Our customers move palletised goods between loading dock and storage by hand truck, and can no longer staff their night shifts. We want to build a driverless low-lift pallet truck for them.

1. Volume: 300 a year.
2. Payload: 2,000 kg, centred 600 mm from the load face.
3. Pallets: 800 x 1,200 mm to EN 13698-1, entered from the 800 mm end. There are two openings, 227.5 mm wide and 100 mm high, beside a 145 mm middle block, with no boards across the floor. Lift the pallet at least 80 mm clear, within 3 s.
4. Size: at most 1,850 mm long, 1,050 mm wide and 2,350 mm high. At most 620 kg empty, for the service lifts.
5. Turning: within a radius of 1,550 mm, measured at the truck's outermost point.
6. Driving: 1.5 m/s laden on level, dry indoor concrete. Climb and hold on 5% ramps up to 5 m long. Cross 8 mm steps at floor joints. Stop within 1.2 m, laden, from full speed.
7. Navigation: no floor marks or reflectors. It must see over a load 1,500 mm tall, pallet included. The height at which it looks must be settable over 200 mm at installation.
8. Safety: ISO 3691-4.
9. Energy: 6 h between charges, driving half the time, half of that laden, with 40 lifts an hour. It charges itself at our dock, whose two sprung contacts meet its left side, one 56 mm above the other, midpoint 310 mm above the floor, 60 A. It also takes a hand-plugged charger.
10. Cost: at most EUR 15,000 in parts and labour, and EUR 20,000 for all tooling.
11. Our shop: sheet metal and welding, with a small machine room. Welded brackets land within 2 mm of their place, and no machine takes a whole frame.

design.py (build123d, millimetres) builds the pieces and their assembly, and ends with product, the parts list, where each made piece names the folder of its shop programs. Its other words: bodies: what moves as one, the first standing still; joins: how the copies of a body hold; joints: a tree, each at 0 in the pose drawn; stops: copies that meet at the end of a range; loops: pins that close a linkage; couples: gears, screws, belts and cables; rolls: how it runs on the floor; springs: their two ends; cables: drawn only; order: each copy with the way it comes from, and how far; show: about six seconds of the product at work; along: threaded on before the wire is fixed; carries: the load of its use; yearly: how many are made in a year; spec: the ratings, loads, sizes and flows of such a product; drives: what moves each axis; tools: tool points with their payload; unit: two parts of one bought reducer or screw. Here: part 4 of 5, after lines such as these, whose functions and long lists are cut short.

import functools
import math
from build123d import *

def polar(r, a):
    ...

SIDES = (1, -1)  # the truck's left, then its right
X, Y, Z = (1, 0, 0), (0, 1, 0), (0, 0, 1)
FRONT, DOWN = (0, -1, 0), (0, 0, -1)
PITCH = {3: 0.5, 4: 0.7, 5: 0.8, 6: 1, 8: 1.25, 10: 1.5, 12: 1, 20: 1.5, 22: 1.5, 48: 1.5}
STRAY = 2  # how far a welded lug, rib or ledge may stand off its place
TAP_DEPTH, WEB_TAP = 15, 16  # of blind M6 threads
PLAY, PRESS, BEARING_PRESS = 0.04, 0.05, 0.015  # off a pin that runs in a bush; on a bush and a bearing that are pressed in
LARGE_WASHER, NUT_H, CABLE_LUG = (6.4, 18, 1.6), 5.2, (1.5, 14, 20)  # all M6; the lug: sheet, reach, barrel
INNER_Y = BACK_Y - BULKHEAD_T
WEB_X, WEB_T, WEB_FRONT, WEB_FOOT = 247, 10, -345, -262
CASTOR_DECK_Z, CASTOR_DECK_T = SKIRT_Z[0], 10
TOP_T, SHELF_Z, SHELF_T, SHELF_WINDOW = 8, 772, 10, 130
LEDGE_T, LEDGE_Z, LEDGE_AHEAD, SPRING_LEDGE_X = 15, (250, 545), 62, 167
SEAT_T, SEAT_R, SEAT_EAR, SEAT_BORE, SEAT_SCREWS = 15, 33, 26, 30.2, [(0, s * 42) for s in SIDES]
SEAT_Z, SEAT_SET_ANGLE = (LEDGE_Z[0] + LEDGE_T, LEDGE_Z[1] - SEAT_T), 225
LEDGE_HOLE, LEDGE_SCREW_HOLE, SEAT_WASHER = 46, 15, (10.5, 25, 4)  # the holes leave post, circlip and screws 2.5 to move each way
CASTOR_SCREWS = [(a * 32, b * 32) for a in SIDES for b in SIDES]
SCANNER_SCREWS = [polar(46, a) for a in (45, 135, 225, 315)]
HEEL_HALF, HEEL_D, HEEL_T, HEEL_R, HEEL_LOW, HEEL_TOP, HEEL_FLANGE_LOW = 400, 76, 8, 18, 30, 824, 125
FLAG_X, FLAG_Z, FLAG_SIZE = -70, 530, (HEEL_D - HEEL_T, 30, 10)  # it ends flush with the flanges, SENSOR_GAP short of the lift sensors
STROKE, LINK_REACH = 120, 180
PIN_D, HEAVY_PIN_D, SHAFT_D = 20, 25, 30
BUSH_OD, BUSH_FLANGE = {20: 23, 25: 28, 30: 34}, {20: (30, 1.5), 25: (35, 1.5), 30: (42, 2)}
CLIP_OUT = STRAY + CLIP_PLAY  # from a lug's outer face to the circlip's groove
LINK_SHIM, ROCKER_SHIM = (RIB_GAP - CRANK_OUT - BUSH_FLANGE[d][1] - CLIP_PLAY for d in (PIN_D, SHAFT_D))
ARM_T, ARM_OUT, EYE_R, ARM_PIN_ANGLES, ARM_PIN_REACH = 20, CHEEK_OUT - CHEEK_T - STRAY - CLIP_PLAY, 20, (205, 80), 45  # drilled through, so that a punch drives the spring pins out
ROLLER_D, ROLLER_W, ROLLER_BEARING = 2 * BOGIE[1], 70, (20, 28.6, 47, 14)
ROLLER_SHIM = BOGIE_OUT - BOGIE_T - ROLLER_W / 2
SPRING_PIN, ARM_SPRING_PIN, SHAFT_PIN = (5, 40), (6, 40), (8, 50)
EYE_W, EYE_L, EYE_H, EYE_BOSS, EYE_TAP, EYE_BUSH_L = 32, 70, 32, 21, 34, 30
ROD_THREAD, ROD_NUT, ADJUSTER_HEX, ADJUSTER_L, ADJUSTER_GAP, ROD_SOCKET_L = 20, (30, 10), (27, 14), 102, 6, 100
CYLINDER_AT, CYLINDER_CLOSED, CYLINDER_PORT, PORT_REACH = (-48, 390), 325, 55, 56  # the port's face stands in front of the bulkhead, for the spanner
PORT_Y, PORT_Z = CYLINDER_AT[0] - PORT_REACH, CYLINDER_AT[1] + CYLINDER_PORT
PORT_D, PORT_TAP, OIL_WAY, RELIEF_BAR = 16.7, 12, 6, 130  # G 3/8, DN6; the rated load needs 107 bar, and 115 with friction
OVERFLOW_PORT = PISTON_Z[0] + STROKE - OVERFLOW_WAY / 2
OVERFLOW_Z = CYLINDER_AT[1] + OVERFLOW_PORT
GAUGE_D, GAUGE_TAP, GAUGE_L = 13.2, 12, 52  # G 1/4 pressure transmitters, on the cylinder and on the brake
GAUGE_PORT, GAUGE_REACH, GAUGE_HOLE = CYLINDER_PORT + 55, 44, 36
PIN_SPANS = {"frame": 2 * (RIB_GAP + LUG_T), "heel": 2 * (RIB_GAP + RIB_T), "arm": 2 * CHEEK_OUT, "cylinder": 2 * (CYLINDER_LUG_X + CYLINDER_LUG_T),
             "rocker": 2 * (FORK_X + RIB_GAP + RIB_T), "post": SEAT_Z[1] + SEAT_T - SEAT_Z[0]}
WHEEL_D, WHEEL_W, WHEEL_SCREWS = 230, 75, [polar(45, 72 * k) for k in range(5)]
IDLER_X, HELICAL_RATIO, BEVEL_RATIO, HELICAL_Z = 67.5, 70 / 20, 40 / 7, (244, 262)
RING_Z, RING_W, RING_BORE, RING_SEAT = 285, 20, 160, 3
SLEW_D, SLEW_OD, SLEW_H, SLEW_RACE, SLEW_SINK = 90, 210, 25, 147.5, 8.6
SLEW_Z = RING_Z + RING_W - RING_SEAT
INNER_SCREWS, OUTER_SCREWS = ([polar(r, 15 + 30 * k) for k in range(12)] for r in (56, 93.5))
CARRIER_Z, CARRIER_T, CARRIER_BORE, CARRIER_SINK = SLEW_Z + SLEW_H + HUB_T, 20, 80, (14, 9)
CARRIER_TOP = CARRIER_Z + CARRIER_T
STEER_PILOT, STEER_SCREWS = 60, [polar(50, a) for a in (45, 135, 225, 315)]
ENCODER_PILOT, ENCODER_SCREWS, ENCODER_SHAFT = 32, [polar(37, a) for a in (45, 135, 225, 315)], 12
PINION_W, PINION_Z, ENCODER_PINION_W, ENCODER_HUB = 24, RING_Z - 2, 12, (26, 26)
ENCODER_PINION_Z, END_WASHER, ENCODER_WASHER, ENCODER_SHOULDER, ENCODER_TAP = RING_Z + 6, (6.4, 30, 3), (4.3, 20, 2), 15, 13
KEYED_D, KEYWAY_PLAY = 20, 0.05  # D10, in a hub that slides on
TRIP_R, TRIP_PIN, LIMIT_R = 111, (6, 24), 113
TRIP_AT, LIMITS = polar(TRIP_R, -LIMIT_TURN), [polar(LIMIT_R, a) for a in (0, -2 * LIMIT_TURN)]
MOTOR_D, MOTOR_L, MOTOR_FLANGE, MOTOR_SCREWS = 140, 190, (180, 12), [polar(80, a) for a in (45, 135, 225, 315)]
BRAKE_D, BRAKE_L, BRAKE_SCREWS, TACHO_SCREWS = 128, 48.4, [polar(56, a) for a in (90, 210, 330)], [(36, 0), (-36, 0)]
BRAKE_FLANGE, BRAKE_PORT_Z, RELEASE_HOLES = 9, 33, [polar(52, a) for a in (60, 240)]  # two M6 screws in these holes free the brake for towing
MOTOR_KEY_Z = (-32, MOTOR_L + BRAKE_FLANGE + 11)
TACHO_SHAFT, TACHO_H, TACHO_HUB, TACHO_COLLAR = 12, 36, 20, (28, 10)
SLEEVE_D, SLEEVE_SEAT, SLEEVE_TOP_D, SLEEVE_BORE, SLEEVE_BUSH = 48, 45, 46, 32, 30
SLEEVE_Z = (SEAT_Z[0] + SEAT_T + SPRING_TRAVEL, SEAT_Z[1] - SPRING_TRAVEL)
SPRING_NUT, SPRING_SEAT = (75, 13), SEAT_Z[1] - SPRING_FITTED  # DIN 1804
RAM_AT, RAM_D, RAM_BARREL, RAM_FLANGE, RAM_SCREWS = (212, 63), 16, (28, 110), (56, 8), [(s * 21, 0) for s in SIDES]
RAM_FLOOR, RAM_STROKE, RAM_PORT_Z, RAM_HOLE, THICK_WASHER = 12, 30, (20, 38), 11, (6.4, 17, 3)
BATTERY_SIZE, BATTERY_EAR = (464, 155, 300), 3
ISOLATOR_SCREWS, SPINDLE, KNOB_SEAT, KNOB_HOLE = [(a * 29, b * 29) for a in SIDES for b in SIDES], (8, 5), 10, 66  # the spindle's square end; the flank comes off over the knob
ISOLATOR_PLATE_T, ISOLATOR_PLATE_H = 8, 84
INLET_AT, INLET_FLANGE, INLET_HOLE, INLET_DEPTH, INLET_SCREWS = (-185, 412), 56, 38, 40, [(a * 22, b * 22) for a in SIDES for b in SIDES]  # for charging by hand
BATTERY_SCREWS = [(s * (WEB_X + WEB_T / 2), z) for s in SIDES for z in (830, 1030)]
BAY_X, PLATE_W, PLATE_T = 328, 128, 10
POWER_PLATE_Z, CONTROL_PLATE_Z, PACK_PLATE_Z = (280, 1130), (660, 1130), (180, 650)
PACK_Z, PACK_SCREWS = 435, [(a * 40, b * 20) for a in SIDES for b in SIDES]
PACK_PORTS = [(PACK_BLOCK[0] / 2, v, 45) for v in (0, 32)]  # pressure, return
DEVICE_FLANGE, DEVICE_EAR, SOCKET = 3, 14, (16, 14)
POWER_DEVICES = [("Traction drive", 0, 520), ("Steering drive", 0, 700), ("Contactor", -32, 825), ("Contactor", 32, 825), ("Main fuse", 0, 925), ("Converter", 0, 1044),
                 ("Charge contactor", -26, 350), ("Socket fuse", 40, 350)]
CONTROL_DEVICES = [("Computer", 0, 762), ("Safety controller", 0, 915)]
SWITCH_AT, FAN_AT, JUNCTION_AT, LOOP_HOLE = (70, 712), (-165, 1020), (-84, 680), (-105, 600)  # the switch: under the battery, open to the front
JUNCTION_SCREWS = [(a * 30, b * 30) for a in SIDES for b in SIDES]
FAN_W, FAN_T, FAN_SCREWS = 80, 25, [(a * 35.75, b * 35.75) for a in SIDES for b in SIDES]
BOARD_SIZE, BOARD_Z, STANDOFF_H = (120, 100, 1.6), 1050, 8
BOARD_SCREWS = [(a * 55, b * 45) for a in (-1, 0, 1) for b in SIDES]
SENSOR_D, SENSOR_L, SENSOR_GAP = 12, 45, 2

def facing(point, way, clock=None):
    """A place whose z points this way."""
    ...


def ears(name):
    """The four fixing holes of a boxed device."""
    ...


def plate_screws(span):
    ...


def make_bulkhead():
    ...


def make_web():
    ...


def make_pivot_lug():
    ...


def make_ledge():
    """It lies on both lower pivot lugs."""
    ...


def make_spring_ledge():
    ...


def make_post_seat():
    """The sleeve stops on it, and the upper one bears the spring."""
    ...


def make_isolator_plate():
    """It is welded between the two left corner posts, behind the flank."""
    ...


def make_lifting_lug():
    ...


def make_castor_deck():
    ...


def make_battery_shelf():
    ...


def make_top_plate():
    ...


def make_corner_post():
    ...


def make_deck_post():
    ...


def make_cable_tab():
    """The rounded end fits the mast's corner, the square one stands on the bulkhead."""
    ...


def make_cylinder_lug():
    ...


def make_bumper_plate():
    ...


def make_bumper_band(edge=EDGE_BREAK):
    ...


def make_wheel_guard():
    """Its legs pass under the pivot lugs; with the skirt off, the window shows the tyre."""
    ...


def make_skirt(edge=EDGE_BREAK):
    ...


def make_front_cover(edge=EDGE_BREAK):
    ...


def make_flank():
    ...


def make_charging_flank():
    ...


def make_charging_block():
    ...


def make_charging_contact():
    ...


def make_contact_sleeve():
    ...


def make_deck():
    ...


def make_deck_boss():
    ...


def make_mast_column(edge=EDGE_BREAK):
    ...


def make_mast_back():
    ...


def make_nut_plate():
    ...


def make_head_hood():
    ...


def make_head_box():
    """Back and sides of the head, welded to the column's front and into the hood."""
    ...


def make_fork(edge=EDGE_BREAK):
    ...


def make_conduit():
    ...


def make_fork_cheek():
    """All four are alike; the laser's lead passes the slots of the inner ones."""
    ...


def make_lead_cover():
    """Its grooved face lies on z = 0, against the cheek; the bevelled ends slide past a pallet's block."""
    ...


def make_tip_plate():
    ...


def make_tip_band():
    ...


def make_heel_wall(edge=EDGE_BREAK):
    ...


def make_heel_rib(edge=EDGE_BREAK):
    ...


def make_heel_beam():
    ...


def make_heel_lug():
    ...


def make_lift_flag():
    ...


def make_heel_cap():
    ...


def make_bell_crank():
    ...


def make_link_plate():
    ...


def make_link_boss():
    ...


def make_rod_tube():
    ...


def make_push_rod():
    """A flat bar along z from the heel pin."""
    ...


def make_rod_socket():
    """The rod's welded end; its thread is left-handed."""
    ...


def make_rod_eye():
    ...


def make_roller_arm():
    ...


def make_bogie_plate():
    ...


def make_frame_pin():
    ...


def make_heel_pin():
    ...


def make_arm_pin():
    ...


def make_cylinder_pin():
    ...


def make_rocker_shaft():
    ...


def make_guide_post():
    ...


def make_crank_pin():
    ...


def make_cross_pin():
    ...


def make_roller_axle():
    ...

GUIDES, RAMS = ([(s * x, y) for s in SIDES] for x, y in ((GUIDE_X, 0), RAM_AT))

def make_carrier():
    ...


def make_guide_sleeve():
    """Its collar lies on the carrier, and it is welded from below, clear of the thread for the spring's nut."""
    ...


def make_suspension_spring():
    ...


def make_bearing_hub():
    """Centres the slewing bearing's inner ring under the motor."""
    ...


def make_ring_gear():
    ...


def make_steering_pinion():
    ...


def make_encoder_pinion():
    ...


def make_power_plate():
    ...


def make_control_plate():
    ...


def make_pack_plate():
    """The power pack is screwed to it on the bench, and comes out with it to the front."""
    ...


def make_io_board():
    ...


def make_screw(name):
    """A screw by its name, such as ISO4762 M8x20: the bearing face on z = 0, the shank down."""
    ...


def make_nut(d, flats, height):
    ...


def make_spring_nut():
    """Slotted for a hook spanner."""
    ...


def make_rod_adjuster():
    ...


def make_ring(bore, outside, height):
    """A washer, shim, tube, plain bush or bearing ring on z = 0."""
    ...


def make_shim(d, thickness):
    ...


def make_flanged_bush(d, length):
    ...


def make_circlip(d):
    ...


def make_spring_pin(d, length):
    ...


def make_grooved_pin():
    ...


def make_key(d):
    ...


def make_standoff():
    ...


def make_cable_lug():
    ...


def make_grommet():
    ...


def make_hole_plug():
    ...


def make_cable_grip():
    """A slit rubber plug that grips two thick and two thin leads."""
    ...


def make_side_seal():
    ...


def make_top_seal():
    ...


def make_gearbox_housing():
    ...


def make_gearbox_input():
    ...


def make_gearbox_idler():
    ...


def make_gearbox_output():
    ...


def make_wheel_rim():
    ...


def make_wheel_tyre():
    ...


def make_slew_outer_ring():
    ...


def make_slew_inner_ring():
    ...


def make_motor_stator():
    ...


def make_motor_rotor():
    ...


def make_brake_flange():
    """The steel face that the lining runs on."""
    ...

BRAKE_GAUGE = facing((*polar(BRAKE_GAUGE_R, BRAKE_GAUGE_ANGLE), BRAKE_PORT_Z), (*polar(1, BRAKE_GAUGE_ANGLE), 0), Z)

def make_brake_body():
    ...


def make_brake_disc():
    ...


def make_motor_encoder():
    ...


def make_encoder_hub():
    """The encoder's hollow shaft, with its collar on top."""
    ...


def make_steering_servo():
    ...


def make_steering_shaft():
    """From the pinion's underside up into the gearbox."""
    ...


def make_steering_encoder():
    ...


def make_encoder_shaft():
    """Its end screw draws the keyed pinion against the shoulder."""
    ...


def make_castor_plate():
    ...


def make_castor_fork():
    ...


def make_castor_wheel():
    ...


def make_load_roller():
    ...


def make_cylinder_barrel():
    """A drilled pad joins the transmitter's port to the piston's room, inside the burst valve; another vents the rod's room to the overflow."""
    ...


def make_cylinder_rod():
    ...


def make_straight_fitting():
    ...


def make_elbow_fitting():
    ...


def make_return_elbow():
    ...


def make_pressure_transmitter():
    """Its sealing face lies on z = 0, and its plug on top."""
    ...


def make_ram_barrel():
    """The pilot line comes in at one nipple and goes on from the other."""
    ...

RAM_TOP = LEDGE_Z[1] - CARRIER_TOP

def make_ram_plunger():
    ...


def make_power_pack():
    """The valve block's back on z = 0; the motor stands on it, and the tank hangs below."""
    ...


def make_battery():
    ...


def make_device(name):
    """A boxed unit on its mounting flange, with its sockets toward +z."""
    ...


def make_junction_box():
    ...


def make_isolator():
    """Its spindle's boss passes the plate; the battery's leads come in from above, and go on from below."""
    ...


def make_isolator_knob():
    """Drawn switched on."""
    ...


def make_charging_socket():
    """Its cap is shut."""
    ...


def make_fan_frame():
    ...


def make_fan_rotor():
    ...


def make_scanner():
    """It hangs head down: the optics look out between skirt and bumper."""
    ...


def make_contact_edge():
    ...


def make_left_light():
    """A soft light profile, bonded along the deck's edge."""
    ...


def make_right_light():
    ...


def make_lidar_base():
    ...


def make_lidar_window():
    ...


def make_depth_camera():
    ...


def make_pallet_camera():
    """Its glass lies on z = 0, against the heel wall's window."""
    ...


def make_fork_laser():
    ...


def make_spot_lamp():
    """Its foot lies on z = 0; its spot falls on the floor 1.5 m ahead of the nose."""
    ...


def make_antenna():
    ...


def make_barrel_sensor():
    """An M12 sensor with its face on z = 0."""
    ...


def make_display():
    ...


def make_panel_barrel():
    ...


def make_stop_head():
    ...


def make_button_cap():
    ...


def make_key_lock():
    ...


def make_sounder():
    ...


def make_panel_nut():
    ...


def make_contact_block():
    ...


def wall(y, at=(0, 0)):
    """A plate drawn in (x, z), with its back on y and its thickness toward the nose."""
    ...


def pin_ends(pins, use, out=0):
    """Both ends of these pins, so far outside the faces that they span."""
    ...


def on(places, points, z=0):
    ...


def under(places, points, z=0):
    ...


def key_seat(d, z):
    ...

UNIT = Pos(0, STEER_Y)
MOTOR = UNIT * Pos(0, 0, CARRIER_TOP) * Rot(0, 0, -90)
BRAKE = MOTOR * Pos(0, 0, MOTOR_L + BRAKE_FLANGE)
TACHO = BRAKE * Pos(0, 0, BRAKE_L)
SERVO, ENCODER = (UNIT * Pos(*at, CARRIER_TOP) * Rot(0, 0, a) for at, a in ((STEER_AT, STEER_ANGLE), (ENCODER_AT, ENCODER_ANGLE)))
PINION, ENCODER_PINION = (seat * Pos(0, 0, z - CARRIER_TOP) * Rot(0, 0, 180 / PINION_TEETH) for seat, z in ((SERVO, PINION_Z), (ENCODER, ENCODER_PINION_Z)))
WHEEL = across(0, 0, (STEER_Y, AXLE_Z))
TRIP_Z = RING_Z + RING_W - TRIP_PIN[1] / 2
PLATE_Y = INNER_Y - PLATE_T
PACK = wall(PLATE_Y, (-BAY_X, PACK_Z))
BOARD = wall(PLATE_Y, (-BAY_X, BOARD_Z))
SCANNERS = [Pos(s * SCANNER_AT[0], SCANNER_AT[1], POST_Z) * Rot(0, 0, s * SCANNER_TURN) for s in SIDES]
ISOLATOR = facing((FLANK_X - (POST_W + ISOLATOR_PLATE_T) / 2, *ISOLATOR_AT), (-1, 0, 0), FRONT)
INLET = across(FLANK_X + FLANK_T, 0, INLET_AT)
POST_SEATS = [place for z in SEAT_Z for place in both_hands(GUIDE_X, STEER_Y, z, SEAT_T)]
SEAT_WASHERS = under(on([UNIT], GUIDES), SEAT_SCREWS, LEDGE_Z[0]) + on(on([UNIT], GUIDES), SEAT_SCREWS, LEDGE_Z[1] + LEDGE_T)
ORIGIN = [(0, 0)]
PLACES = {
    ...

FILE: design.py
    "Return elbow": [wall(PORT_Y, (0, OVERFLOW_Z))],
    "Pressure transmitter": [wall(CYLINDER_AT[0] - GAUGE_REACH, (0, CYLINDER_AT[1] + GAUGE_PORT)), BRAKE * BRAKE_GAUGE],
    "Power pack": [PACK],
    "Pack screw": under([PACK], PACK_SCREWS, -PLATE_T),
    "Pack plate": [wall(INNER_Y, (-BAY_X, 0))],
    "Pack plate screw": on([wall(PLATE_Y, (-BAY_X, 0))], plate_screws(PACK_PLATE_Z)),
    "Straight fitting": [PACK * facing(at, X) for at in PACK_PORTS],

    "Carrier": [UNIT * Pos(0, 0, CARRIER_Z)],
    "Guide sleeve": on([UNIT], GUIDES, SLEEVE_Z[0]),
    "Sleeve bush": under([UNIT], GUIDES, SLEEVE_Z[0] + SLEEVE_BUSH) + on([UNIT], GUIDES, SLEEVE_Z[1] - SLEEVE_BUSH),
    "Guide post": on([UNIT], GUIDES, SEAT_Z[0] + PIN_SPANS["post"] / 2),
    "Post seat": POST_SEATS,
    "Seat washer": SEAT_WASHERS,
    "Seat screw": on(SEAT_WASHERS, ORIGIN, SEAT_WASHER[2]),
    "Post set screw": [seat * facing((*polar((SHAFT_D - PLAY) / 2 + 16, SEAT_SET_ANGLE), SEAT_T / 2), (*polar(1, SEAT_SET_ANGLE), 0)) for seat in POST_SEATS],
    "Spring nut": on([UNIT], GUIDES, SPRING_SEAT - SPRING_NUT[1]),
    "Suspension spring": on([UNIT], GUIDES, SPRING_SEAT),
    "Ram barrel": on([UNIT], RAMS, CARRIER_TOP),
    "Ram plunger": on([UNIT], RAMS, CARRIER_TOP),
    "Ram screw": on(on([UNIT], RAMS, CARRIER_TOP), RAM_SCREWS, RAM_FLANGE[1]),
    "Plunger washer": on([UNIT], RAMS, LEDGE_Z[1] + LEDGE_T),
    "Plunger screw": on([UNIT], RAMS, LEDGE_Z[1] + LEDGE_T + THICK_WASHER[2]),
    "Bearing hub": [UNIT * Pos(0, 0, SLEW_Z + SLEW_H)],
    "Slewing inner ring": [UNIT * Pos(0, 0, SLEW_Z)],
    "Slewing outer ring": [UNIT * Pos(0, 0, SLEW_Z)],
    "Inner ring screw": on([UNIT], INNER_SCREWS, CARRIER_TOP - CARRIER_SINK[1]),
    "Outer ring screw": on([UNIT], OUTER_SCREWS, SLEW_Z + SLEW_H - SLEW_SINK),
    "Ring gear": [UNIT * Pos(0, 0, RING_Z)],
    "Trip pin": [UNIT * Pos(*TRIP_AT, TRIP_Z)],
    "Limit sensor": on([UNIT], LIMITS, TRIP_Z + TRIP_PIN[1] + SENSOR_GAP),
    "Limit sensor nut": on([UNIT], LIMITS, CARRIER_TOP),
    "Gearbox housing": [UNIT],
    "Gearbox input": [UNIT * Rot(0, 0, -90)],
    "Gearbox idler": [UNIT * Pos(IDLER_X, 0)],
    "Gearbox output": [WHEEL],
    "Wheel rim": [WHEEL],
    "Wheel tyre": [WHEEL],
    "Wheel screw": under([WHEEL], WHEEL_SCREWS, -18),
    "Motor stator": [MOTOR],
    "Motor rotor": [MOTOR],
    "Motor key": [MOTOR * key_seat(KEYED_D, z) for z in MOTOR_KEY_Z],
    "Motor screw": on([MOTOR], MOTOR_SCREWS, MOTOR_FLANGE[1]),
    "Brake flange": [BRAKE * Pos(0, 0, -BRAKE_FLANGE)],
    "Brake body": [BRAKE],
    "Brake disc": [BRAKE],
    "Brake screw": on([BRAKE], BRAKE_SCREWS, BRAKE_L),
    "Motor encoder": [TACHO],
    "Encoder hub": [TACHO],
    "Hub set screw": [TACHO * facing((TACHO_SHAFT / 2 - 1 + 8, 0, TACHO_H + TACHO_COLLAR[1] / 2), X)],
    "Motor encoder screw": on([TACHO], TACHO_SCREWS, DEVICE_FLANGE),
    "Steering servo": [SERVO],
    "Servo screw": on([SERVO], STEER_SCREWS, 10),
    "Servo shaft": [PINION],
    "Pinion key": [PINION * key_seat(KEYED_D, PINION_W / 2)],
    "Steering pinion": [PINION],
    "Pinion washer": under([PINION], ORIGIN),
    "Pinion screw": under([PINION], ORIGIN, -END_WASHER[2]),
    "Steering encoder": [ENCODER],
    "Steering encoder screw": on([ENCODER], ENCODER_SCREWS, 6),
    "Encoder shaft": [ENCODER_PINION],
    "Encoder pinion": [ENCODER_PINION],
    "Encoder key": [ENCODER_PINION * key_seat(ENCODER_SHAFT, ENCODER_HUB[1] / 2)],
    "Encoder washer": under([ENCODER_PINION], ORIGIN),
    "Encoder end screw": under([ENCODER_PINION], ORIGIN, -ENCODER_WASHER[2]),

    "Battery": [Pos(0, WEB_FRONT, SHELF_Z + SHELF_T)],

    "Battery screw": [wall(WEB_FRONT - BATTERY_EAR, at) for at in BATTERY_SCREWS],
    "Isolator": [ISOLATOR],
    "Isolator knob": under([ISOLATOR], ORIGIN, -ISOLATOR_PLATE_T),
    "Knob screw": under([ISOLATOR], ORIGIN, -ISOLATOR_PLATE_T - KNOB_SEAT),
    "Isolator screw": on([ISOLATOR], ISOLATOR_SCREWS, DEVICE_FLANGE),
    "Charging socket": [INLET],
    "Socket screw": on([INLET], INLET_SCREWS, DEVICE_FLANGE),
    "Power plate": [wall(INNER_Y, (BAY_X, 0))],
    "Control plate": [wall(INNER_Y, (-BAY_X, 0))],
    "Plate screw": on([wall(PLATE_Y, (BAY_X, 0))], plate_screws(POWER_PLATE_Z)) + on([wall(PLATE_Y, (-BAY_X, 0))], plate_screws(CONTROL_PLATE_Z)),
    "Network switch": [wall(INNER_Y, SWITCH_AT)],
    "Switch screw": on([wall(INNER_Y, SWITCH_AT)], ears("Network switch"), DEVICE_FLANGE),
    "Standoff": on([BOARD], BOARD_SCREWS),
    "IO board": on([BOARD], ORIGIN, STANDOFF_H),
    "Board screw": on([BOARD], BOARD_SCREWS, STANDOFF_H + BOARD_SIZE[2]),
    "Fan frame": [wall(INNER_Y, FAN_AT)],
    "Fan rotor": [wall(INNER_Y, FAN_AT)],
    "Fan screw": on([wall(INNER_Y, FAN_AT)], FAN_SCREWS, FAN_T),
    "Lift sensor": [wall(-HEEL_D - SENSOR_GAP, (FLAG_X, FLAG_Z + z)) for z in (0, STROKE)],
    "Lift sensor nut": [wall(INNER_Y, (FLAG_X, FLAG_Z + z)) for z in (0, STROKE)],
    "Safety scanner": SCANNERS,
    "Scanner screw": under(SCANNERS, SCANNER_SCREWS, -CASTOR_DECK_T),
}
for bay, devices in ((BAY_X, POWER_DEVICES), (-BAY_X, CONTROL_DEVICES)):
    for device, x, z in devices:
        PLACES.setdefault(device, []).append(wall(PLATE_Y, (bay + x, z)))
        PLACES.setdefault("Device screw", []).extend(on(PLACES[device][-1:], ears(device), DEVICE_FLANGE))
CIRCLIPS = {"Frame pin circlip": ("Frame pin", "frame"), "Heel pin circlip": ("Heel pin", "heel"), "Arm pin circlip": ("Arm pin", "arm"),
            "Cylinder circlip": ("Cylinder pin", "cylinder"), "Rocker circlip": ("Rocker shaft", "rocker"), "Post circlip": ("Guide post", "post")}
for clip, (pins, use) in CIRCLIPS.items():
    PLACES[clip] = pin_ends(PLACES[pins], use, CLIP_OUT + 0.05)
    if use != "post":  # set screws hold the posts; their circlips only back these up
        PLACES[f"{use.title()} end shim"] = pin_ends(PLACES[pins], use)

SCREWS = {
    "Castor screw": "ISO4762 M8x20", "Bumper screw": "ISO4762 M6x25", "Flank screw": "ISO7380 M6x16", "Charging block screw": "ISO4762 M6x16",
    "Contact screw": "ISO10642 M6x60", "Skirt screw": "ISO7380 M6x16", "Cover screw": "ISO7380 M6x16", "Deck screw": "ISO7380 M6x16",
    "Display screw": "ISO4762 M4x8", "Boss screw": "ISO4762 M6x20", "Mast screw": "ISO7380 M8x25", "Lidar screw": "ISO4762 M3x6",
    "Depth camera screw": "ISO4762 M3x6", "Lamp screw": "ISO7380 M6x12", "Cap screw": "ISO7380 M6x16", "Heel screw": "ISO10642 M4x16",
    "Pack plate screw": "ISO4762 M6x16", "Fork laser screw": "ISO10642 M4x16", "Pack screw": "ISO10642 M8x20", "Inner ring screw": "ISO4762 M8x35",
    "Outer ring screw": "ISO4762 M8x45", "Wheel screw": "ISO4762 M10x25", "Motor screw": "ISO4762 M8x25", "Brake screw": "ISO4762 M6x70",
    "Motor encoder screw": "ISO4762 M4x8", "Servo screw": "ISO4762 M6x25", "Pinion screw": "ISO4762 M6x16", "Steering encoder screw": "ISO4762 M5x16",
    "Encoder end screw": "ISO4762 M4x12", "Post set screw": "ISO4026 M8x16", "Battery screw": "ISO4762 M6x16", "Plate screw": "ISO4762 M6x16", "Device screw": "ISO4762 M5x10",
    "Switch screw": "ISO4762 M5x10", "Board screw": "ISO7045 M3x6", "Fan screw": "ISO4762 M4x30", "Scanner screw": "ISO4762 M4x16",
    "Lead cover screw": "ISO10642 M4x12", "Ram screw": "ISO4762 M6x25", "Plunger screw": "ISO4762 M6x30", "Hub set screw": "ISO4026 M4x8",
    "Isolator screw": "ISO4762 M5x10", "Knob screw": "ISO4762 M4x12", "Socket screw": "ISO4762 M5x8", "Seat screw": "ISO4762 M10x35", "Crank set screw": "ISO4026 M6x10"}


def placed(name, piece=None):
    """Every copy of a piece, or of a screw, in its place."""
    piece = piece or make_screw(SCREWS[name])
    return [place * piece for place in PLACES[name]]


if __name__ == "__main__":
    assembly = Compound(children=[
        *placed("Bulkhead", make_bulkhead()),  # Bulkhead
        *placed("Web", make_web()),  # Web
        *placed("Pivot lug", make_pivot_lug()),  # Pivot lug
        *placed("Ledge", make_ledge()),  # Ledge
        *placed("Spring ledge", make_spring_ledge()),  # Spring ledge
        *placed("Isolator plate", make_isolator_plate()),  # Isolator plate
        *placed("Lifting lug", make_lifting_lug()),  # Lifting lug
        *placed("Castor deck", make_castor_deck()),  # Castor deck
        *placed("Battery shelf", make_battery_shelf()),  # Battery shelf
        *placed("Top plate", make_top_plate()),  # Top plate
        *placed("Corner post", make_corner_post()),  # Corner post
        *placed("Deck post", make_deck_post()),  # Deck post
        *placed("Cylinder lug", make_cylinder_lug()),  # Cylinder lug
        *placed("Cable tab", make_cable_tab()),  # Cable tab
        *placed("Cable grip", make_cable_grip()),  # Cable grip
        *placed("Grommet", make_grommet()),  # Grommet
        *placed("Castor plate", make_castor_plate()),  # Castor plate
        *placed("Castor fork", make_castor_fork()),  # Castor fork
        *placed("Castor wheel", make_castor_wheel()),  # Castor wheel
        *placed("Castor screw"),  # Castor screw
        *placed("Bumper plate", make_bumper_plate()),  # Bumper plate
        *placed("Bumper band", make_bumper_band()),  # Bumper band
        *placed("Wheel guard", make_wheel_guard()),  # Wheel guard
        *placed("Contact edge", make_contact_edge()),  # Contact edge
        *placed("Bumper screw"),  # Bumper screw
        *placed("Flank", make_flank()),  # Flank
        *placed("Charging flank", make_charging_flank()),  # Charging flank
        *placed("Flank screw"),  # Flank screw
        *placed("Charging block", make_charging_block()),  # Charging block
        *placed("Charging block screw"),  # Charging block screw
        *placed("Charging contact", make_charging_contact()),  # Charging contact
        *placed("Contact sleeve", make_contact_sleeve()),  # Contact sleeve
        *placed("Contact screw"),  # Contact screw
        *placed("Contact washer", make_ring(*LARGE_WASHER)),  # Contact washer
        *placed("Contact nut", make_nut(6, 10, NUT_H)),  # Contact nut
        *placed("Cable lug", make_cable_lug()),  # Cable lug
        *placed("Lug nut", make_nut(6, 10, NUT_H)),  # Lug nut
        *placed("Skirt", make_skirt()),  # Skirt
        *placed("Skirt screw"),  # Skirt screw
        *placed("Front cover", make_front_cover()),  # Front cover
        *placed("Cover screw"),  # Cover screw
        *placed("Deck", make_deck()),  # Deck
        *placed("Deck washer", make_ring(*LARGE_WASHER)),  # Deck washer
        *placed("Deck screw"),  # Deck screw
        *placed("Deck boss", make_deck_boss()),  # Deck boss
        *placed("Boss screw"),  # Boss screw
        *placed("Left light", make_left_light()),  # Left light
        *placed("Right light", make_right_light()),  # Right light
        *placed("Display", make_display()),  # Display
        *placed("Display screw"),  # Display screw
        *placed("Stop barrel", make_panel_barrel()),  # Stop barrel
        *placed("Stop head", make_stop_head()),  # Stop head
        *placed("Button barrel", make_panel_barrel()),  # Button barrel
        *placed("Button cap", make_button_cap()),  # Button cap
        *placed("Key barrel", make_panel_barrel()),  # Key barrel
        *placed("Key lock", make_key_lock()),  # Key lock
        *placed("Sounder", make_sounder()),  # Sounder
        *placed("Panel nut", make_panel_nut()),  # Panel nut
        *placed("Stop contacts", make_contact_block()),  # Stop contacts
        *placed("Button contacts", make_contact_block()),  # Button contacts
        *placed("Key contacts", make_contact_block()),  # Key contacts
        *placed("Mast column", make_mast_column()),  # Mast column
        *placed("Mast back", make_mast_back()),  # Mast back
        *placed("Nut plate", make_nut_plate()),  # Nut plate
        *placed("Mast washer", make_ring(8.4, 16, 1.6)),  # Mast washer
        *placed("Mast screw"),  # Mast screw
        *placed("Head box", make_head_box()),  # Head box
        *placed("Head hood", make_head_hood()),  # Head hood
        *placed("Lidar", make_lidar_base()),  # Lidar
        *placed("Lidar window", make_lidar_window()),  # Lidar window
        *placed("Lidar screw"),  # Lidar screw
        *placed("Depth camera", make_depth_camera()),  # Depth camera
        *placed("Depth camera screw"),  # Depth camera screw
        *placed("Spot lamp", make_spot_lamp()),  # Spot lamp
        *placed("Lamp screw"),  # Lamp screw
        *placed("Antenna", make_antenna()),  # Antenna
        *placed("Heel wall", make_heel_wall()),  # Heel wall
        *placed("Fork", make_fork()),  # Fork
        *placed("Conduit", make_conduit()),  # Conduit
        *placed("Fork cheek", make_fork_cheek()),  # Fork cheek
        *placed("Lead cover", make_lead_cover()),  # Lead cover
        *placed("Lead cover screw"),  # Lead cover screw
        *placed("Hole plug", make_hole_plug()),  # Hole plug
        *placed("Tip plate", make_tip_plate()),  # Tip plate
        *placed("Tip band", make_tip_band()),  # Tip band
        *placed("Heel rib", make_heel_rib()),  # Heel rib
        *placed("Heel beam", make_heel_beam()),  # Heel beam
        *placed("Heel lug", make_heel_lug()),  # Heel lug
        *placed("Lift flag", make_lift_flag()),  # Lift flag
        *placed("Heel cap", make_heel_cap()),  # Heel cap
        *placed("Cap screw"),  # Cap screw
        *placed("Pallet camera", make_pallet_camera()),  # Pallet camera
        *placed("Heel screw"),  # Heel screw
        *placed("Side seal", make_side_seal()),  # Side seal
        *placed("Top seal", make_top_seal()),  # Top seal
        *placed("Pallet sensor", make_barrel_sensor()),  # Pallet sensor
        *placed("Pallet sensor nut", make_nut(SENSOR_D, 18, 6)),  # Pallet sensor nut
        *placed("Junction box", make_junction_box()),  # Junction box
        *placed("Fork laser", make_fork_laser()),  # Fork laser
        *placed("Fork laser screw"),  # Fork laser screw
        *placed("Rocker shaft", make_rocker_shaft()),  # Rocker shaft
        *placed("Rocker bush", make_flanged_bush(SHAFT_D, 16)),  # Rocker bush
        *placed("Rocker shim", make_shim(SHAFT_D, ROCKER_SHIM)),  # Rocker shim
        *placed("Frame shim", make_shim(PIN_D, LINK_SHIM)),  # Frame shim
        *placed("Heel shim", make_shim(PIN_D, LINK_SHIM)),  # Heel shim
        *placed("Bell crank", make_bell_crank()),  # Bell crank
        *placed("Crank bush", make_flanged_bush(PIN_D, 16.5)),  # Crank bush
        *placed("Crank spring pin", make_spring_pin(*SHAFT_PIN)),  # Crank spring pin
        *placed("Crank pin", make_crank_pin()),  # Crank pin
        *placed("Crank set screw"),  # Crank set screw
        *placed("Frame pin", make_frame_pin()),  # Frame pin
        *placed("Link plate", make_link_plate()),  # Link plate
        *placed("Link boss", make_link_boss()),  # Link boss
        *placed("Link bush", make_flanged_bush(PIN_D, 16.5)),  # Link bush
        *placed("Heel pin", make_heel_pin()),  # Heel pin
        *placed("Push rod", make_push_rod()),  # Push rod
        *placed("Rod socket", make_rod_socket()),  # Rod socket
        *placed("Rod adjuster", make_rod_adjuster()),  # Rod adjuster
        *placed("Socket nut", make_nut(ROD_THREAD, *ROD_NUT)),  # Socket nut
        *placed("Rod nut", make_nut(ROD_THREAD, *ROD_NUT)),  # Rod nut
        *placed("Rod eye", make_rod_eye()),  # Rod eye
        *placed("Eye bush", make_ring(HEAVY_PIN_D, BUSH_OD[HEAVY_PIN_D] + PRESS, EYE_BUSH_L)),  # Eye bush
        *placed("Rod tube", make_rod_tube()),  # Rod tube
        *placed("Rod bush", make_flanged_bush(HEAVY_PIN_D, 21.5)),  # Rod bush
        *placed("Roller arm", make_roller_arm()),  # Roller arm
        *placed("Arm bush", make_ring(HEAVY_PIN_D, BUSH_OD[HEAVY_PIN_D] + PRESS, ARM_T)),  # Arm bush
        *placed("Arm pin", make_arm_pin()),  # Arm pin
        *placed("Arm shim", make_shim(HEAVY_PIN_D, STRAY)),  # Arm shim
        *placed("Cross pin", make_cross_pin()),  # Cross pin
        *placed("Arm spring pin", make_spring_pin(*ARM_SPRING_PIN)),  # Arm spring pin
        *placed("Bogie plate", make_bogie_plate()),  # Bogie plate
        *placed("Bogie bush", make_flanged_bush(HEAVY_PIN_D, 11.5)),  # Bogie bush
        *placed("Roller axle", make_roller_axle()),  # Roller axle
        *placed("Axle spring pin", make_spring_pin(*SPRING_PIN)),  # Axle spring pin
        *placed("Load roller", make_load_roller()),  # Load roller
        *placed("Bearing outer ring", make_ring(ROLLER_BEARING[1] + 0.2, *ROLLER_BEARING[2:])),  # Bearing outer ring
        *placed("Bearing inner ring", make_ring(*ROLLER_BEARING[:2], ROLLER_BEARING[3])),  # Bearing inner ring
        *placed("Roller shim", make_shim(PIN_D, ROLLER_SHIM)),  # Roller shim
        *placed("Cylinder barrel", make_cylinder_barrel()),  # Cylinder barrel
        *placed("Cylinder rod", make_cylinder_rod()),  # Cylinder rod
        *placed("Cylinder pin", make_cylinder_pin()),  # Cylinder pin
        *placed("Elbow fitting", make_elbow_fitting()),  # Elbow fitting
        *placed("Return elbow", make_return_elbow()),  # Return elbow
        *placed("Pressure transmitter", make_pressure_transmitter()),  # Pressure transmitter
        *placed("Power pack", make_power_pack()),  # Power pack
        *placed("Pack screw"),  # Pack screw
        *placed("Pack plate", make_pack_plate()),  # Pack plate
        *placed("Pack plate screw"),  # Pack plate screw
        *placed("Straight fitting", make_straight_fitting()),  # Straight fitting
        *placed("Carrier", make_carrier()),  # Carrier
        *placed("Guide sleeve", make_guide_sleeve()),  # Guide sleeve
        *placed("Sleeve bush", make_ring(SHAFT_D, BUSH_OD[SHAFT_D] + PRESS, SLEEVE_BUSH)),  # Sleeve bush
        *placed("Guide post", make_guide_post()),  # Guide post
        *placed("Post seat", make_post_seat()),  # Post seat
        *placed("Seat washer", make_ring(*SEAT_WASHER)),  # Seat washer
        *placed("Seat screw"),  # Seat screw
        *placed("Post set screw"),  # Post set screw
        *placed("Spring nut", make_spring_nut()),  # Spring nut
        *placed("Suspension spring", make_suspension_spring()),  # Suspension spring
        *placed("Ram barrel", make_ram_barrel()),  # Ram barrel
        *placed("Ram plunger", make_ram_plunger()),  # Ram plunger
        *placed("Ram screw"),  # Ram screw
        *placed("Plunger washer", make_ring(*THICK_WASHER)),  # Plunger washer
        *placed("Plunger screw"),  # Plunger screw
        *placed("Bearing hub", make_bearing_hub()),  # Bearing hub
        *placed("Slewing inner ring", make_slew_inner_ring()),  # Slewing inner ring
        *placed("Slewing outer ring", make_slew_outer_ring()),  # Slewing outer ring
        *placed("Inner ring screw"),  # Inner ring screw
        *placed("Outer ring screw"),  # Outer ring screw
        *placed("Ring gear", make_ring_gear()),  # Ring gear
        *placed("Trip pin", make_grooved_pin()),  # Trip pin
        *placed("Limit sensor", make_barrel_sensor()),  # Limit sensor
        *placed("Limit sensor nut", make_nut(SENSOR_D, 18, 6)),  # Limit sensor nut
        *placed("Gearbox housing", make_gearbox_housing()),  # Gearbox housing
        *placed("Gearbox input", make_gearbox_input()),  # Gearbox input
        *placed("Gearbox idler", make_gearbox_idler()),  # Gearbox idler
        *placed("Gearbox output", make_gearbox_output()),  # Gearbox output
        *placed("Wheel rim", make_wheel_rim()),  # Wheel rim
        *placed("Wheel tyre", make_wheel_tyre()),  # Wheel tyre
        *placed("Wheel screw"),  # Wheel screw
        *placed("Motor stator", make_motor_stator()),  # Motor stator
        *placed("Motor rotor", make_motor_rotor()),  # Motor rotor
        *placed("Motor key", make_key(KEYED_D)),  # Motor key
        *placed("Motor screw"),  # Motor screw
        *placed("Brake flange", make_brake_flange()),  # Brake flange
        *placed("Brake body", make_brake_body()),  # Brake body
        *placed("Brake disc", make_brake_disc()),  # Brake disc
        *placed("Brake screw"),  # Brake screw
        *placed("Motor encoder", make_motor_encoder()),  # Motor encoder
        *placed("Encoder hub", make_encoder_hub()),  # Encoder hub
        *placed("Hub set screw"),  # Hub set screw
        *placed("Motor encoder screw"),  # Motor encoder screw
        *placed("Steering servo", make_steering_servo()),  # Steering servo
        *placed("Servo screw"),  # Servo screw
        *placed("Servo shaft", make_steering_shaft()),  # Servo shaft
        *placed("Pinion key", make_key(KEYED_D)),  # Pinion key
        *placed("Steering pinion", make_steering_pinion()),  # Steering pinion
        *placed("Pinion washer", make_ring(*END_WASHER)),  # Pinion washer
        *placed("Pinion screw"),  # Pinion screw
        *placed("Steering encoder", make_steering_encoder()),  # Steering encoder
        *placed("Steering encoder screw"),  # Steering encoder screw
        *placed("Encoder shaft", make_encoder_shaft()),  # Encoder shaft
        *placed("Encoder pinion", make_encoder_pinion()),  # Encoder pinion
        *placed("Encoder key", make_key(ENCODER_SHAFT)),  # Encoder key
        *placed("Encoder washer", make_ring(*ENCODER_WASHER)),  # Encoder washer
        *placed("Encoder end screw"),  # Encoder end screw
        *placed("Battery", make_battery()),  # Battery
        *placed("Battery screw"),  # Battery screw
        *placed("Isolator", make_isolator()),  # Isolator
        *placed("Isolator knob", make_isolator_knob()),  # Isolator knob
        *placed("Knob screw"),  # Knob screw
        *placed("Isolator screw"),  # Isolator screw
        *placed("Charging socket", make_charging_socket()),  # Charging socket
        *placed("Socket screw"),  # Socket screw
        *placed("Power plate", make_power_plate()),  # Power plate
        *placed("Control plate", make_control_plate()),  # Control plate
        *placed("Plate screw"),  # Plate screw
        *placed("Network switch", make_device("Network switch")),  # Network switch
        *placed("Switch screw"),  # Switch screw
        *placed("Standoff", make_standoff()),  # Standoff
        *placed("IO board", make_io_board()),  # IO board
        *placed("Board screw"),  # Board screw
        *placed("Fan frame", make_fan_frame()),  # Fan frame
        *placed("Fan rotor", make_fan_rotor()),  # Fan rotor
        *placed("Fan screw"),  # Fan screw
        *placed("Lift sensor", make_barrel_sensor()),  # Lift sensor
        *placed("Lift sensor nut", make_nut(SENSOR_D, 18, 6)),  # Lift sensor nut
        *placed("Safety scanner", make_scanner()),  # Safety scanner
        *placed("Scanner screw"),  # Scanner screw
        *placed("Traction drive", make_device("Traction drive")),  # Traction drive
        *placed("Device screw"),  # Device screw
        *placed("Steering drive", make_device("Steering drive")),  # Steering drive
        *placed("Contactor", make_device("Contactor")),  # Contactor
        *placed("Main fuse", make_device("Main fuse")),  # Main fuse
        *placed("Converter", make_device("Converter")),  # Converter
        *placed("Charge contactor", make_device("Charge contactor")),  # Charge contactor
        *placed("Socket fuse", make_device("Socket fuse")),  # Socket fuse
        *placed("Computer", make_device("Computer")),  # Computer
        *placed("Safety controller", make_device("Safety controller")),  # Safety controller
        *placed("Frame end shim", make_shim(PIN_D, STRAY)),  # Frame end shim
        *placed("Heel end shim", make_shim(PIN_D, STRAY)),  # Heel end shim
        *placed("Arm end shim", make_shim(HEAVY_PIN_D, STRAY)),  # Arm end shim
        *placed("Cylinder end shim", make_shim(HEAVY_PIN_D, STRAY)),  # Cylinder end shim
        *placed("Rocker end shim", make_shim(SHAFT_D, STRAY)),  # Rocker end shim
        *placed("Frame pin circlip", make_circlip(PIN_D)),  # Frame pin circlip
        *placed("Heel pin circlip", make_circlip(PIN_D)),  # Heel pin circlip
        *placed("Arm pin circlip", make_circlip(HEAVY_PIN_D)),  # Arm pin circlip
        *placed("Cylinder circlip", make_circlip(HEAVY_PIN_D)),  # Cylinder circlip
        *placed("Rocker circlip", make_circlip(SHAFT_D)),  # Rocker circlip
        *placed("Post circlip", make_circlip(SHAFT_D)),  # Post circlip
    ])


# The product
def copies(*names, side=0):
    """The names of these pieces' copies: all of them, or those on one side of the truck."""
    return [f"{name}-{k + 1}" for name in names for k, place in enumerate(PLACES[name]) if side * place.position.X >= 0]


def place_of(copy):
    name, number = copy.rsplit("-", 1)
    return PLACES[name][int(number) - 1]


def nearest(copy, *names):
    return min(copies(*names), key=lambda other: (place_of(other).position - place_of(copy).position).length)


def joined(name, others, how):
    """Each copy of a piece, with the nearest of the others."""
    return [[copy, nearest(copy, others), how] for copy in copies(name)]


def thread(d, start, end, male=False, pitch=None):
    return {"male": male, "d": d, "pitch": pitch or PITCH[d], "from": list(start), "to": list(end)}


def taps(d, points, z0, z1):
    return [thread(d, (x, y, z0), (x, y, z1)) for x, y in points]


def oil_port(seat, d=PORT_D, depth=PORT_TAP):
    """A pipe thread that goes in from this place."""
    return thread(d, seat.position, (seat * Pos(0, 0, -depth)).position, pitch=PORT_PITCH)


def bought(name, finish, grams, material="steel", threads=()):
    return {"bought": name, "finish": finish, "material": material, "grams": grams, **({"threads": threads} if threads else {})}


PLATE, PIN_STEEL, BLACK, STEEL = "structural steel S355", "alloy steel 42CrMo4", "black paint", "ground steel"
DRIVE_FRAME = ["Bulkhead", "Web", "Pivot lug", "Ledge", "Spring ledge", "Lifting lug", "Castor deck", "Battery shelf", "Top plate", "Corner post", "Deck post", "Cylinder lug", "Isolator plate"]
FORK_FRAME = ["Heel wall", "Fork", "Fork cheek", "Tip plate", "Tip band", "Heel rib", "Heel beam", "Heel lug", "Lift flag", "Conduit"]
PINS = ["Frame pin", "Heel pin", "Arm pin", "Cylinder pin", "Rocker shaft", "Guide post", "Crank pin", "Cross pin", "Roller axle"]
MADE = {
    **{name: (PLATE, BLACK) for name in DRIVE_FRAME + FORK_FRAME},
    **{name: (PLATE, BLACK) for name in ("Bell crank", "Link plate", "Link boss", "Push rod", "Rod socket", "Rod tube", "Rod eye", "Roller arm", "Bogie plate", "Carrier", "Guide sleeve")},
    **{name: ("mild steel S235", BLACK) for name in ("Bumper plate", "Bumper band", "Wheel guard", "Skirt", "Flank", "Charging flank", "Heel cap", "Mast column", "Mast back", "Head box", "Head hood",
                                                   "Nut plate", "Cable tab", "Conduit", "Lead cover")},
    **{name: (PIN_STEEL, STEEL) for name in PINS},  # quenched and tempered as sold, yield 750 MPa; the three that carry the rods' force are induction-hardened too
    **{name: ("steel C45", "blackened steel") for name in ("Ring gear", "Steering pinion", "Encoder pinion", "Bearing hub")},
    "Post seat": (PLATE, "blackened steel"),
    "Suspension spring": ("spring steel", "#d8b020 paint"),
    "Front cover": ("steel DC01", "#b4b6ba paint"),
    "Deck": ("ABS", "#2b2d30 plastic"),
    "Charging block": ("phenolic laminate", "black plastic"),
    "Contact sleeve": ("brass C360", "nickel"),
    "Charging contact": ("copper", "nickel"),
    **{name: ("aluminium 5052-H32", "aluminium") for name in ("Power plate", "Control plate", "Pack plate")},
    "Deck boss": ("aluminium 6061-T6", "aluminium"),
    "IO board": ("FR4", "green plastic")}

GEARBOX = "upright wheel gearbox 20:1, helical and spiral bevel stage, 400 N m, wheel load 1,000 kg"
TRACTION_MOTOR = "traction motor 48 V 1.5 kW 2800 rpm, 20 N m peak, with temperature sensor"
STEERING_MOTOR = "servo motor 48 V 400 W 3000 rpm with encoder and planetary gearbox 40:1"
ABSOLUTE_ENCODER = "two-channel multi-turn absolute safety encoder 58 mm, PL d, CANopen Safety, keyed shaft 12, 24 V"
SLEWING_BEARING = "bolted crossed roller bearing 90 x 210 x 25, static 76.8 kN"
SPRING_BRAKE = "spring-applied motor brake 8 N m with hydraulic load booster from 15 bar, stopped at 20 N m from 100 bar up, G 1/4 gauge port, 24 V 30 W, keyed bore 20, with flange and release holes"
MOTOR_ENCODER = "hollow-shaft safety encoder 2,500 lines with two outputs, bore 12, 24 V"
RAM = "plunger ram 16 x 30 with foot flange and two DN4 nipples, 200 bar"
ISOLATOR_SWITCH = "two-pole battery isolator 80 V DC 200 A, with lockable knob"
CYLINDER = "single-acting hydraulic cylinder 50 x 30 x 120 with eyes, end-of-stroke overflow port and G 1/4 gauge port, 200 bar"
CASTOR = "heavy swivel castor 75 x 45, polyurethane, 400 kg"
DRIVE_WHEEL = "drive wheel 230 x 75, polyurethane on cast iron, 1,000 kg"
STOP_BUTTON = "emergency stop button for a 22 mm hole, red mushroom 40, 2 NC"
PUSH_BUTTON = "lit push button for a 22 mm hole, 1 NO, 24 V"
KEY_SWITCH = "key button for a 22 mm hole, off and on, 1 NO"
LIDAR = "navigation lidar 360 degrees, 30 m, Ethernet, 24 V 8 W"
FAN = "fan 80 mm, 24 V 3 W"
PANEL_THREAD, SENSOR_THREAD = [thread(22, (0, 0, -18), (0, 0, 0), True)], [thread(SENSOR_D, (0, 0, 0), (0, 0, SENSOR_L), True)]
PORT_PITCH = 1.337  # G 3/8 and G 1/4
PORT_THREAD = [thread(PORT_D, (0, 0, -11), (0, 0, 0), True, PORT_PITCH)]
SHAKEN = [f"{use} screw" for use in ("Castor", "Bumper", "Mast", "Heel", "Fork laser", "Pack", "Pack plate", "Battery", "Inner ring", "Outer ring", "Wheel", "Motor", "Brake",
                                     "Servo", "Pinion", "Steering encoder", "Motor encoder", "Encoder end", "Hub set", "Post set", "Crank set", "Seat", "Lead cover", "Ram", "Plunger")]
BOUGHT = {
    **{name: {"bought": screw + (" with locking patch" if name in SHAKEN else ""), "finish": "blackened steel"} for name, screw in SCREWS.items()},
    "Contact screw": {"bought": SCREWS["Contact screw"], "finish": "nickel", "material": "brass"},  # it carries the charging current
    **{f"{use} nut": {"bought": "ISO4032 M6", "finish": "nickel", "material": "brass"} for use in ("Contact", "Lug")},
    "Cable lug": bought("angled crimp lug 16 mm2, M6", "tin-plated copper", 12, "copper"),
    "Grommet": bought("ribbed push-in grommet for a 20 mm hole, bore 14", "black rubber", 3, "rubber EPDM"),
    "Cable grip": bought("slit strain-relief plug for a 26 mm hole, 2 x 6 and 2 x 4", "black rubber", 8, "rubber EPDM"),
    "Side seal": bought("self-adhesive sponge strip 8 x 11", "black rubber", 12, "foam EPDM"),
    "Top seal": bought("self-adhesive sponge strip 6 x 11", "black rubber", 10, "foam EPDM"),
    "Hole plug": bought("ribbed push-in blanking grommet for a 30 mm hole, head 34", "black rubber", 3, "rubber EPDM"),
    "Rod nut": {"bought": "ISO4035 M20x1.5"}, "Socket nut": {"bought": "ISO4035 M20x1.5 left hand"}, "Mast washer": {"bought": "ISO7089 M8"},
    "Rod adjuster": bought("hexagon adjusting screw M20 x 1.5, right and left hand, 102 long, 10.9", "zinc steel", 285,
                           threads=[thread(ROD_THREAD, (0, 0, s * ADJUSTER_HEX[1] / 2), (0, 0, s * ADJUSTER_L / 2), True) for s in SIDES]),
    "Spring nut": bought("slotted ring nut DIN 1804 M48 x 1.5 with locking patch", "blackened steel", 255, threads=taps(SLEEVE_D, ORIGIN, 0, SPRING_NUT[1])),
    **{f"{use} sensor nut": {"bought": "ISO4035 M12x1"} for use in ("Pallet", "Lift", "Limit")},
    "Trip pin": bought("grooved pin ISO 8740 6 x 24", "steel", 5), "Bearing outer ring": {"bought": "BEARING 6204"}, "Bearing inner ring": {"bought": "BEARING 6204"},
    "Deck washer": bought("large washer DIN 9021 6.4 x 18 x 1.6", "blackened steel", 2.8),
    "Plunger washer": bought("thick washer DIN 7349 6.4 x 17 x 3", "blackened steel", 4.6),
    "Contact washer": bought("large washer DIN 9021 6.4 x 18 x 1.6, brass", "nickel", 3, "brass"),
    "Pinion washer": bought("shaft end washer 6.4 x 30 x 3", "zinc steel", 16),
    "Encoder washer": bought("shaft end washer 4.3 x 20 x 2", "zinc steel", 4.7),
    "Seat washer": bought("thick washer DIN 7349 10.5 x 25 x 4", "blackened steel", 12.7),
    "Roller shim": bought("shim ring 20 x 28 x 1, steel, DIN 988", "steel", 2.4),
    **{f"{use} shim": bought("pack of shim rings 20 x 28, 2.5 thick, steel, DIN 988", "steel", 6) for use in ("Frame", "Heel")},
    **{f"{use} end shim": bought("pack of shim rings 20 x 28, 2 thick, steel, DIN 988", "steel", 4.7) for use in ("Frame", "Heel")},
    **{f"{use} shim": bought("pack of shim rings 25 x 35, 2 thick, steel, DIN 988", "steel", 7.4) for use in ("Arm", "Arm end", "Cylinder end")},
    **{f"{use} shim": bought("pack of shim rings 30 x 42, 2 thick, steel, DIN 988", "steel", 11) for use in ("Rocker", "Rocker end")},
    **{f"{use} pin circlip": bought("shaft circlip DIN 471 20 x 1.2, groove 19 x 1.3", "blackened steel", 1.3, "spring steel") for use in ("Frame", "Heel")},
    **{f"{use} circlip": bought("shaft circlip DIN 471 25 x 1.2, groove 23.9 x 1.3", "blackened steel", 1.9, "spring steel") for use in ("Cylinder", "Arm pin")},
    **{f"{use} circlip": bought("shaft circlip DIN 471 30 x 1.5, groove 28.6 x 1.6", "blackened steel", 3.3, "spring steel") for use in ("Rocker", "Post")},
    **{f"{use} bush": bought("flanged composite bush 20 x 23 x 16.5, flange 30", "tin-plated steel", 16) for use in ("Crank", "Link")},
    "Rod bush": bought("flanged composite bush 25 x 28 x 21.5, flange 35", "tin-plated steel", 25),
    "Arm bush": bought("wrapped composite bush 25 x 28 x 20", "tin-plated steel", 19),
    "Bogie bush": bought("flanged composite bush 25 x 28 x 11.5, flange 35", "tin-plated steel", 15),
    "Rocker bush": bought("flanged composite bush 30 x 34 x 16, flange 42", "tin-plated steel", 32),
    "Eye bush": bought("wrapped composite bush 25 x 28 x 30", "tin-plated steel", 29),
    "Sleeve bush": bought("wrapped composite bush 30 x 34 x 30", "tin-plated steel", 46),
    "Crank spring pin": bought("spring pin ISO 8752 8 x 50", "blackened steel", 12, "spring steel"),
    "Arm spring pin": bought("spring pin ISO 8752 6 x 40", "blackened steel", 5.4, "spring steel"),
    "Axle spring pin": bought("spring pin ISO 8752 5 x 40", "blackened steel", 3.8, "spring steel"),
    **{f"{use} key": bought("parallel key DIN6885 A 6 x 6 x 20, steel C45", "steel", 5) for use in ("Motor", "Pinion")},
    "Encoder key": bought("parallel key DIN6885 A 4 x 4 x 16, steel C45", "steel", 1.9),
    "Standoff": bought("brass board standoff M3 x 8, male and female", "brass", 1.7, "brass",
                       [thread(3, (0, 0, 0), (0, 0, -6), True), thread(3, (0, 0, STANDOFF_H), (0, 0, STANDOFF_H - 6))]),

    "Gearbox housing": bought(GEARBOX, "dark grey paint", 15000, "cast iron", taps(8, OUTER_SCREWS, RING_Z, RING_Z - 14)),
    "Gearbox input": bought(GEARBOX, STEEL, 450),
    "Gearbox idler": bought(GEARBOX, STEEL, 1500),
    "Gearbox output": bought(GEARBOX, STEEL, 3600, threads=taps(10, WHEEL_SCREWS, -8, 8)),
    "Wheel rim": bought(DRIVE_WHEEL, "dark grey paint", 3600, "cast iron"),
    "Wheel tyre": bought(DRIVE_WHEEL, "black plastic", 1300, "polyurethane"),
    "Slewing outer ring": bought(SLEWING_BEARING, STEEL, 3041, "bearing steel"),
    "Slewing inner ring": bought(SLEWING_BEARING, STEEL, 1859, "bearing steel", taps(8, INNER_SCREWS, SLEW_H, 0)),
    "Motor stator": bought(TRACTION_MOTOR, "aluminium", 11000, "aluminium", taps(6, BRAKE_SCREWS, MOTOR_L, MOTOR_L - 16)),
    "Motor rotor": bought(TRACTION_MOTOR, "steel", 4600),
    "Brake flange": bought(SPRING_BRAKE, "steel", 790),
    "Brake body": bought(SPRING_BRAKE, "zinc steel", 3200, threads=taps(4, TACHO_SCREWS, BRAKE_L, BRAKE_L - 8) + [oil_port(BRAKE_GAUGE, GAUGE_D, GAUGE_TAP)]),
    "Brake disc": bought(SPRING_BRAKE, "dark grey plastic", 300),
    "Motor encoder": bought(MOTOR_ENCODER, "black plastic", 230, "aluminium"),
    "Encoder hub": bought(MOTOR_ENCODER, STEEL, 90, threads=[thread(4, *[(d / 2, 0, TACHO_H + TACHO_COLLAR[1] / 2) for d in (TACHO_COLLAR[0], TACHO_SHAFT)])]),
    "Steering servo": bought(STEERING_MOTOR, BLACK, 4600, "aluminium"),
    "Servo shaft": bought(STEERING_MOTOR, STEEL, 400, threads=taps(6, ORIGIN, 0.5, 18)),
    "Steering encoder": bought(ABSOLUTE_ENCODER, "aluminium", 380, "aluminium"),
    "Encoder shaft": bought(ABSOLUTE_ENCODER, STEEL, 100, threads=taps(4, ORIGIN, 0.5, ENCODER_TAP)),
    "Castor plate": bought(CASTOR, BLACK, 750, threads=taps(8, CASTOR_SCREWS, 0, -10)),
    "Castor fork": bought(CASTOR, BLACK, 800),
    "Castor wheel": bought(CASTOR, "black plastic", 650, "polyurethane"),
    "Load roller": bought("load roller 82 x 70, polyurethane on steel, bearing seats 47, 750 kg", "dark grey plastic", 950),

    "Cylinder barrel": bought(CYLINDER, BLACK, 3500, threads=[*[oil_port(facing((0, -PORT_REACH, z), FRONT)) for z in (CYLINDER_PORT, OVERFLOW_PORT)],
                                                              oil_port(facing((0, -GAUGE_REACH, GAUGE_PORT), FRONT), GAUGE_D, GAUGE_TAP)]),
    "Cylinder rod": bought(CYLINDER, "chrome", 2100),
    "Ram barrel": bought(RAM, "zinc steel", 420),
    "Ram plunger": bought(RAM, "chrome", 255, threads=taps(6, ORIGIN, RAM_TOP, RAM_TOP - TAP_DEPTH)),
    # The fork-up sensor stops the pump; what it delivers while it runs down goes back through the overflow. The piston yields when a bump drives the rams in
    "Power pack": bought(f"hydraulic power pack 48 V 1.5 kW, 6 l/min, with 1.5 l tank, {RELIEF_BAR} bar relief valve, check valve, 170 bar shock valve, return port, "
                         "24 V lowering valve with hand release and 12 l/min pressure-compensated lowering flow valve",
                         "dark grey paint", 11000, "aluminium",
                         taps(8, PACK_SCREWS, 0, 16) + [oil_port(facing(at, X)) for at in PACK_PORTS]),
    "Straight fitting": bought("straight hydraulic fitting G 3/8, DN6", "zinc steel", 70, threads=PORT_THREAD),
    "Elbow fitting": bought("adjustable hydraulic elbow G 3/8, DN6, with DN4 branch and 20 l/min hose-burst valve in its stud", "zinc steel", 160, threads=PORT_THREAD),
    "Return elbow": bought("adjustable hydraulic elbow G 3/8, DN6", "zinc steel", 130, threads=PORT_THREAD),
    "Pressure transmitter": bought("safety pressure transmitter 0 to 250 bar, PL d, two outputs 4 to 20 mA, G 1/4, M12 plug, 24 V", "steel", 80, "stainless steel 304",
                                   [thread(GAUGE_D, (0, 0, 1 - GAUGE_TAP), (0, 0, 0), True, PORT_PITCH)]),

    "Battery": bought("LiFePO4 battery 51.2 V 90 Ah, of 96 round 15 Ah cells, with 150 A fuse, protection, thermistors and charge switch", "#27405f paint", 42000),
    "Isolator": bought(ISOLATOR_SWITCH, "black plastic", 420, "PA6", taps(4, ORIGIN, -ISOLATOR_PLATE_T - SPINDLE[1], 0)),
    "Isolator knob": bought(ISOLATOR_SWITCH, "black plastic", 45, "PA6"),
    "Charging socket": bought("two-pole panel charging socket 80 V DC 40 A, with pilot contact and sprung cap", "black plastic", 130, "PA6"),
    "Charge contactor": bought("two-pole changeover DC contactor 80 V 100 A, break before make, 24 V coil, with mirror contact", "black plastic", 600, "PA6"),
    "Socket fuse": bought("covered fuse holder with 40 A fuse, 80 V DC, and through terminal", "black plastic", 90, "PA6"),
    "Traction drive": bought("motor drive 48 V, 40 A, 150 A peak, CANopen, safe torque off, key input with precharge, brake output", "aluminium", 1600, "aluminium"),
    "Steering drive": bought("servo drive 48 V, 12 A, 30 A peak, CANopen, safe torque off, key input with precharge", "aluminium", 650, "aluminium"),
    "Contactor": bought("DC contactor 48 V 200 A, 24 V coil, with mirror contact", "black plastic", 450, "PA6"),
    "Main fuse": bought("fuse and busbar block with 125 A, 80 A, 20 A and 10 A fuses and key relay, 80 V DC", "black plastic", 560, "PA6"),
    "Converter": bought("isolated DC/DC converter 48 V to 24 V, 240 W", "aluminium", 550, "aluminium"),
    "Computer": bought("fanless navigation computer with Wi-Fi and CAN, 24 V 35 W", "dark grey paint", 1300, "aluminium"),
    "Safety controller": bought("two-channel safety controller with speed monitor, CANopen Safety, 4 to 20 mA inputs and relay outputs, 24 V 6 W", "#e0b400 plastic", 550, "PC"),
    "Network switch": bought("Ethernet switch, 5 ports that pass on 24 V, 4 W", "dark grey paint", 300, "aluminium"),
    "Junction box": bought("sensor junction box, 9 ports, 24 V and Ethernet, brass inserts", "black plastic", 200, "PA6", taps(4, JUNCTION_SCREWS, 0, 10)),
    "Fan frame": bought(FAN, "black plastic", 55, "PBT-GF30"),
    "Fan rotor": bought(FAN, "black plastic", 30, "PBT-GF30"),
    "Safety scanner": bought("safety laser scanner 270 degrees, 24 V 4 W", "black plastic", 450, "aluminium", taps(4, SCANNER_SCREWS, 0, 10)),
    "Contact edge": bought("safety contact edge 20 x 30, self-adhesive, 8.2 kOhm", "black rubber", 600, "rubber EPDM"),
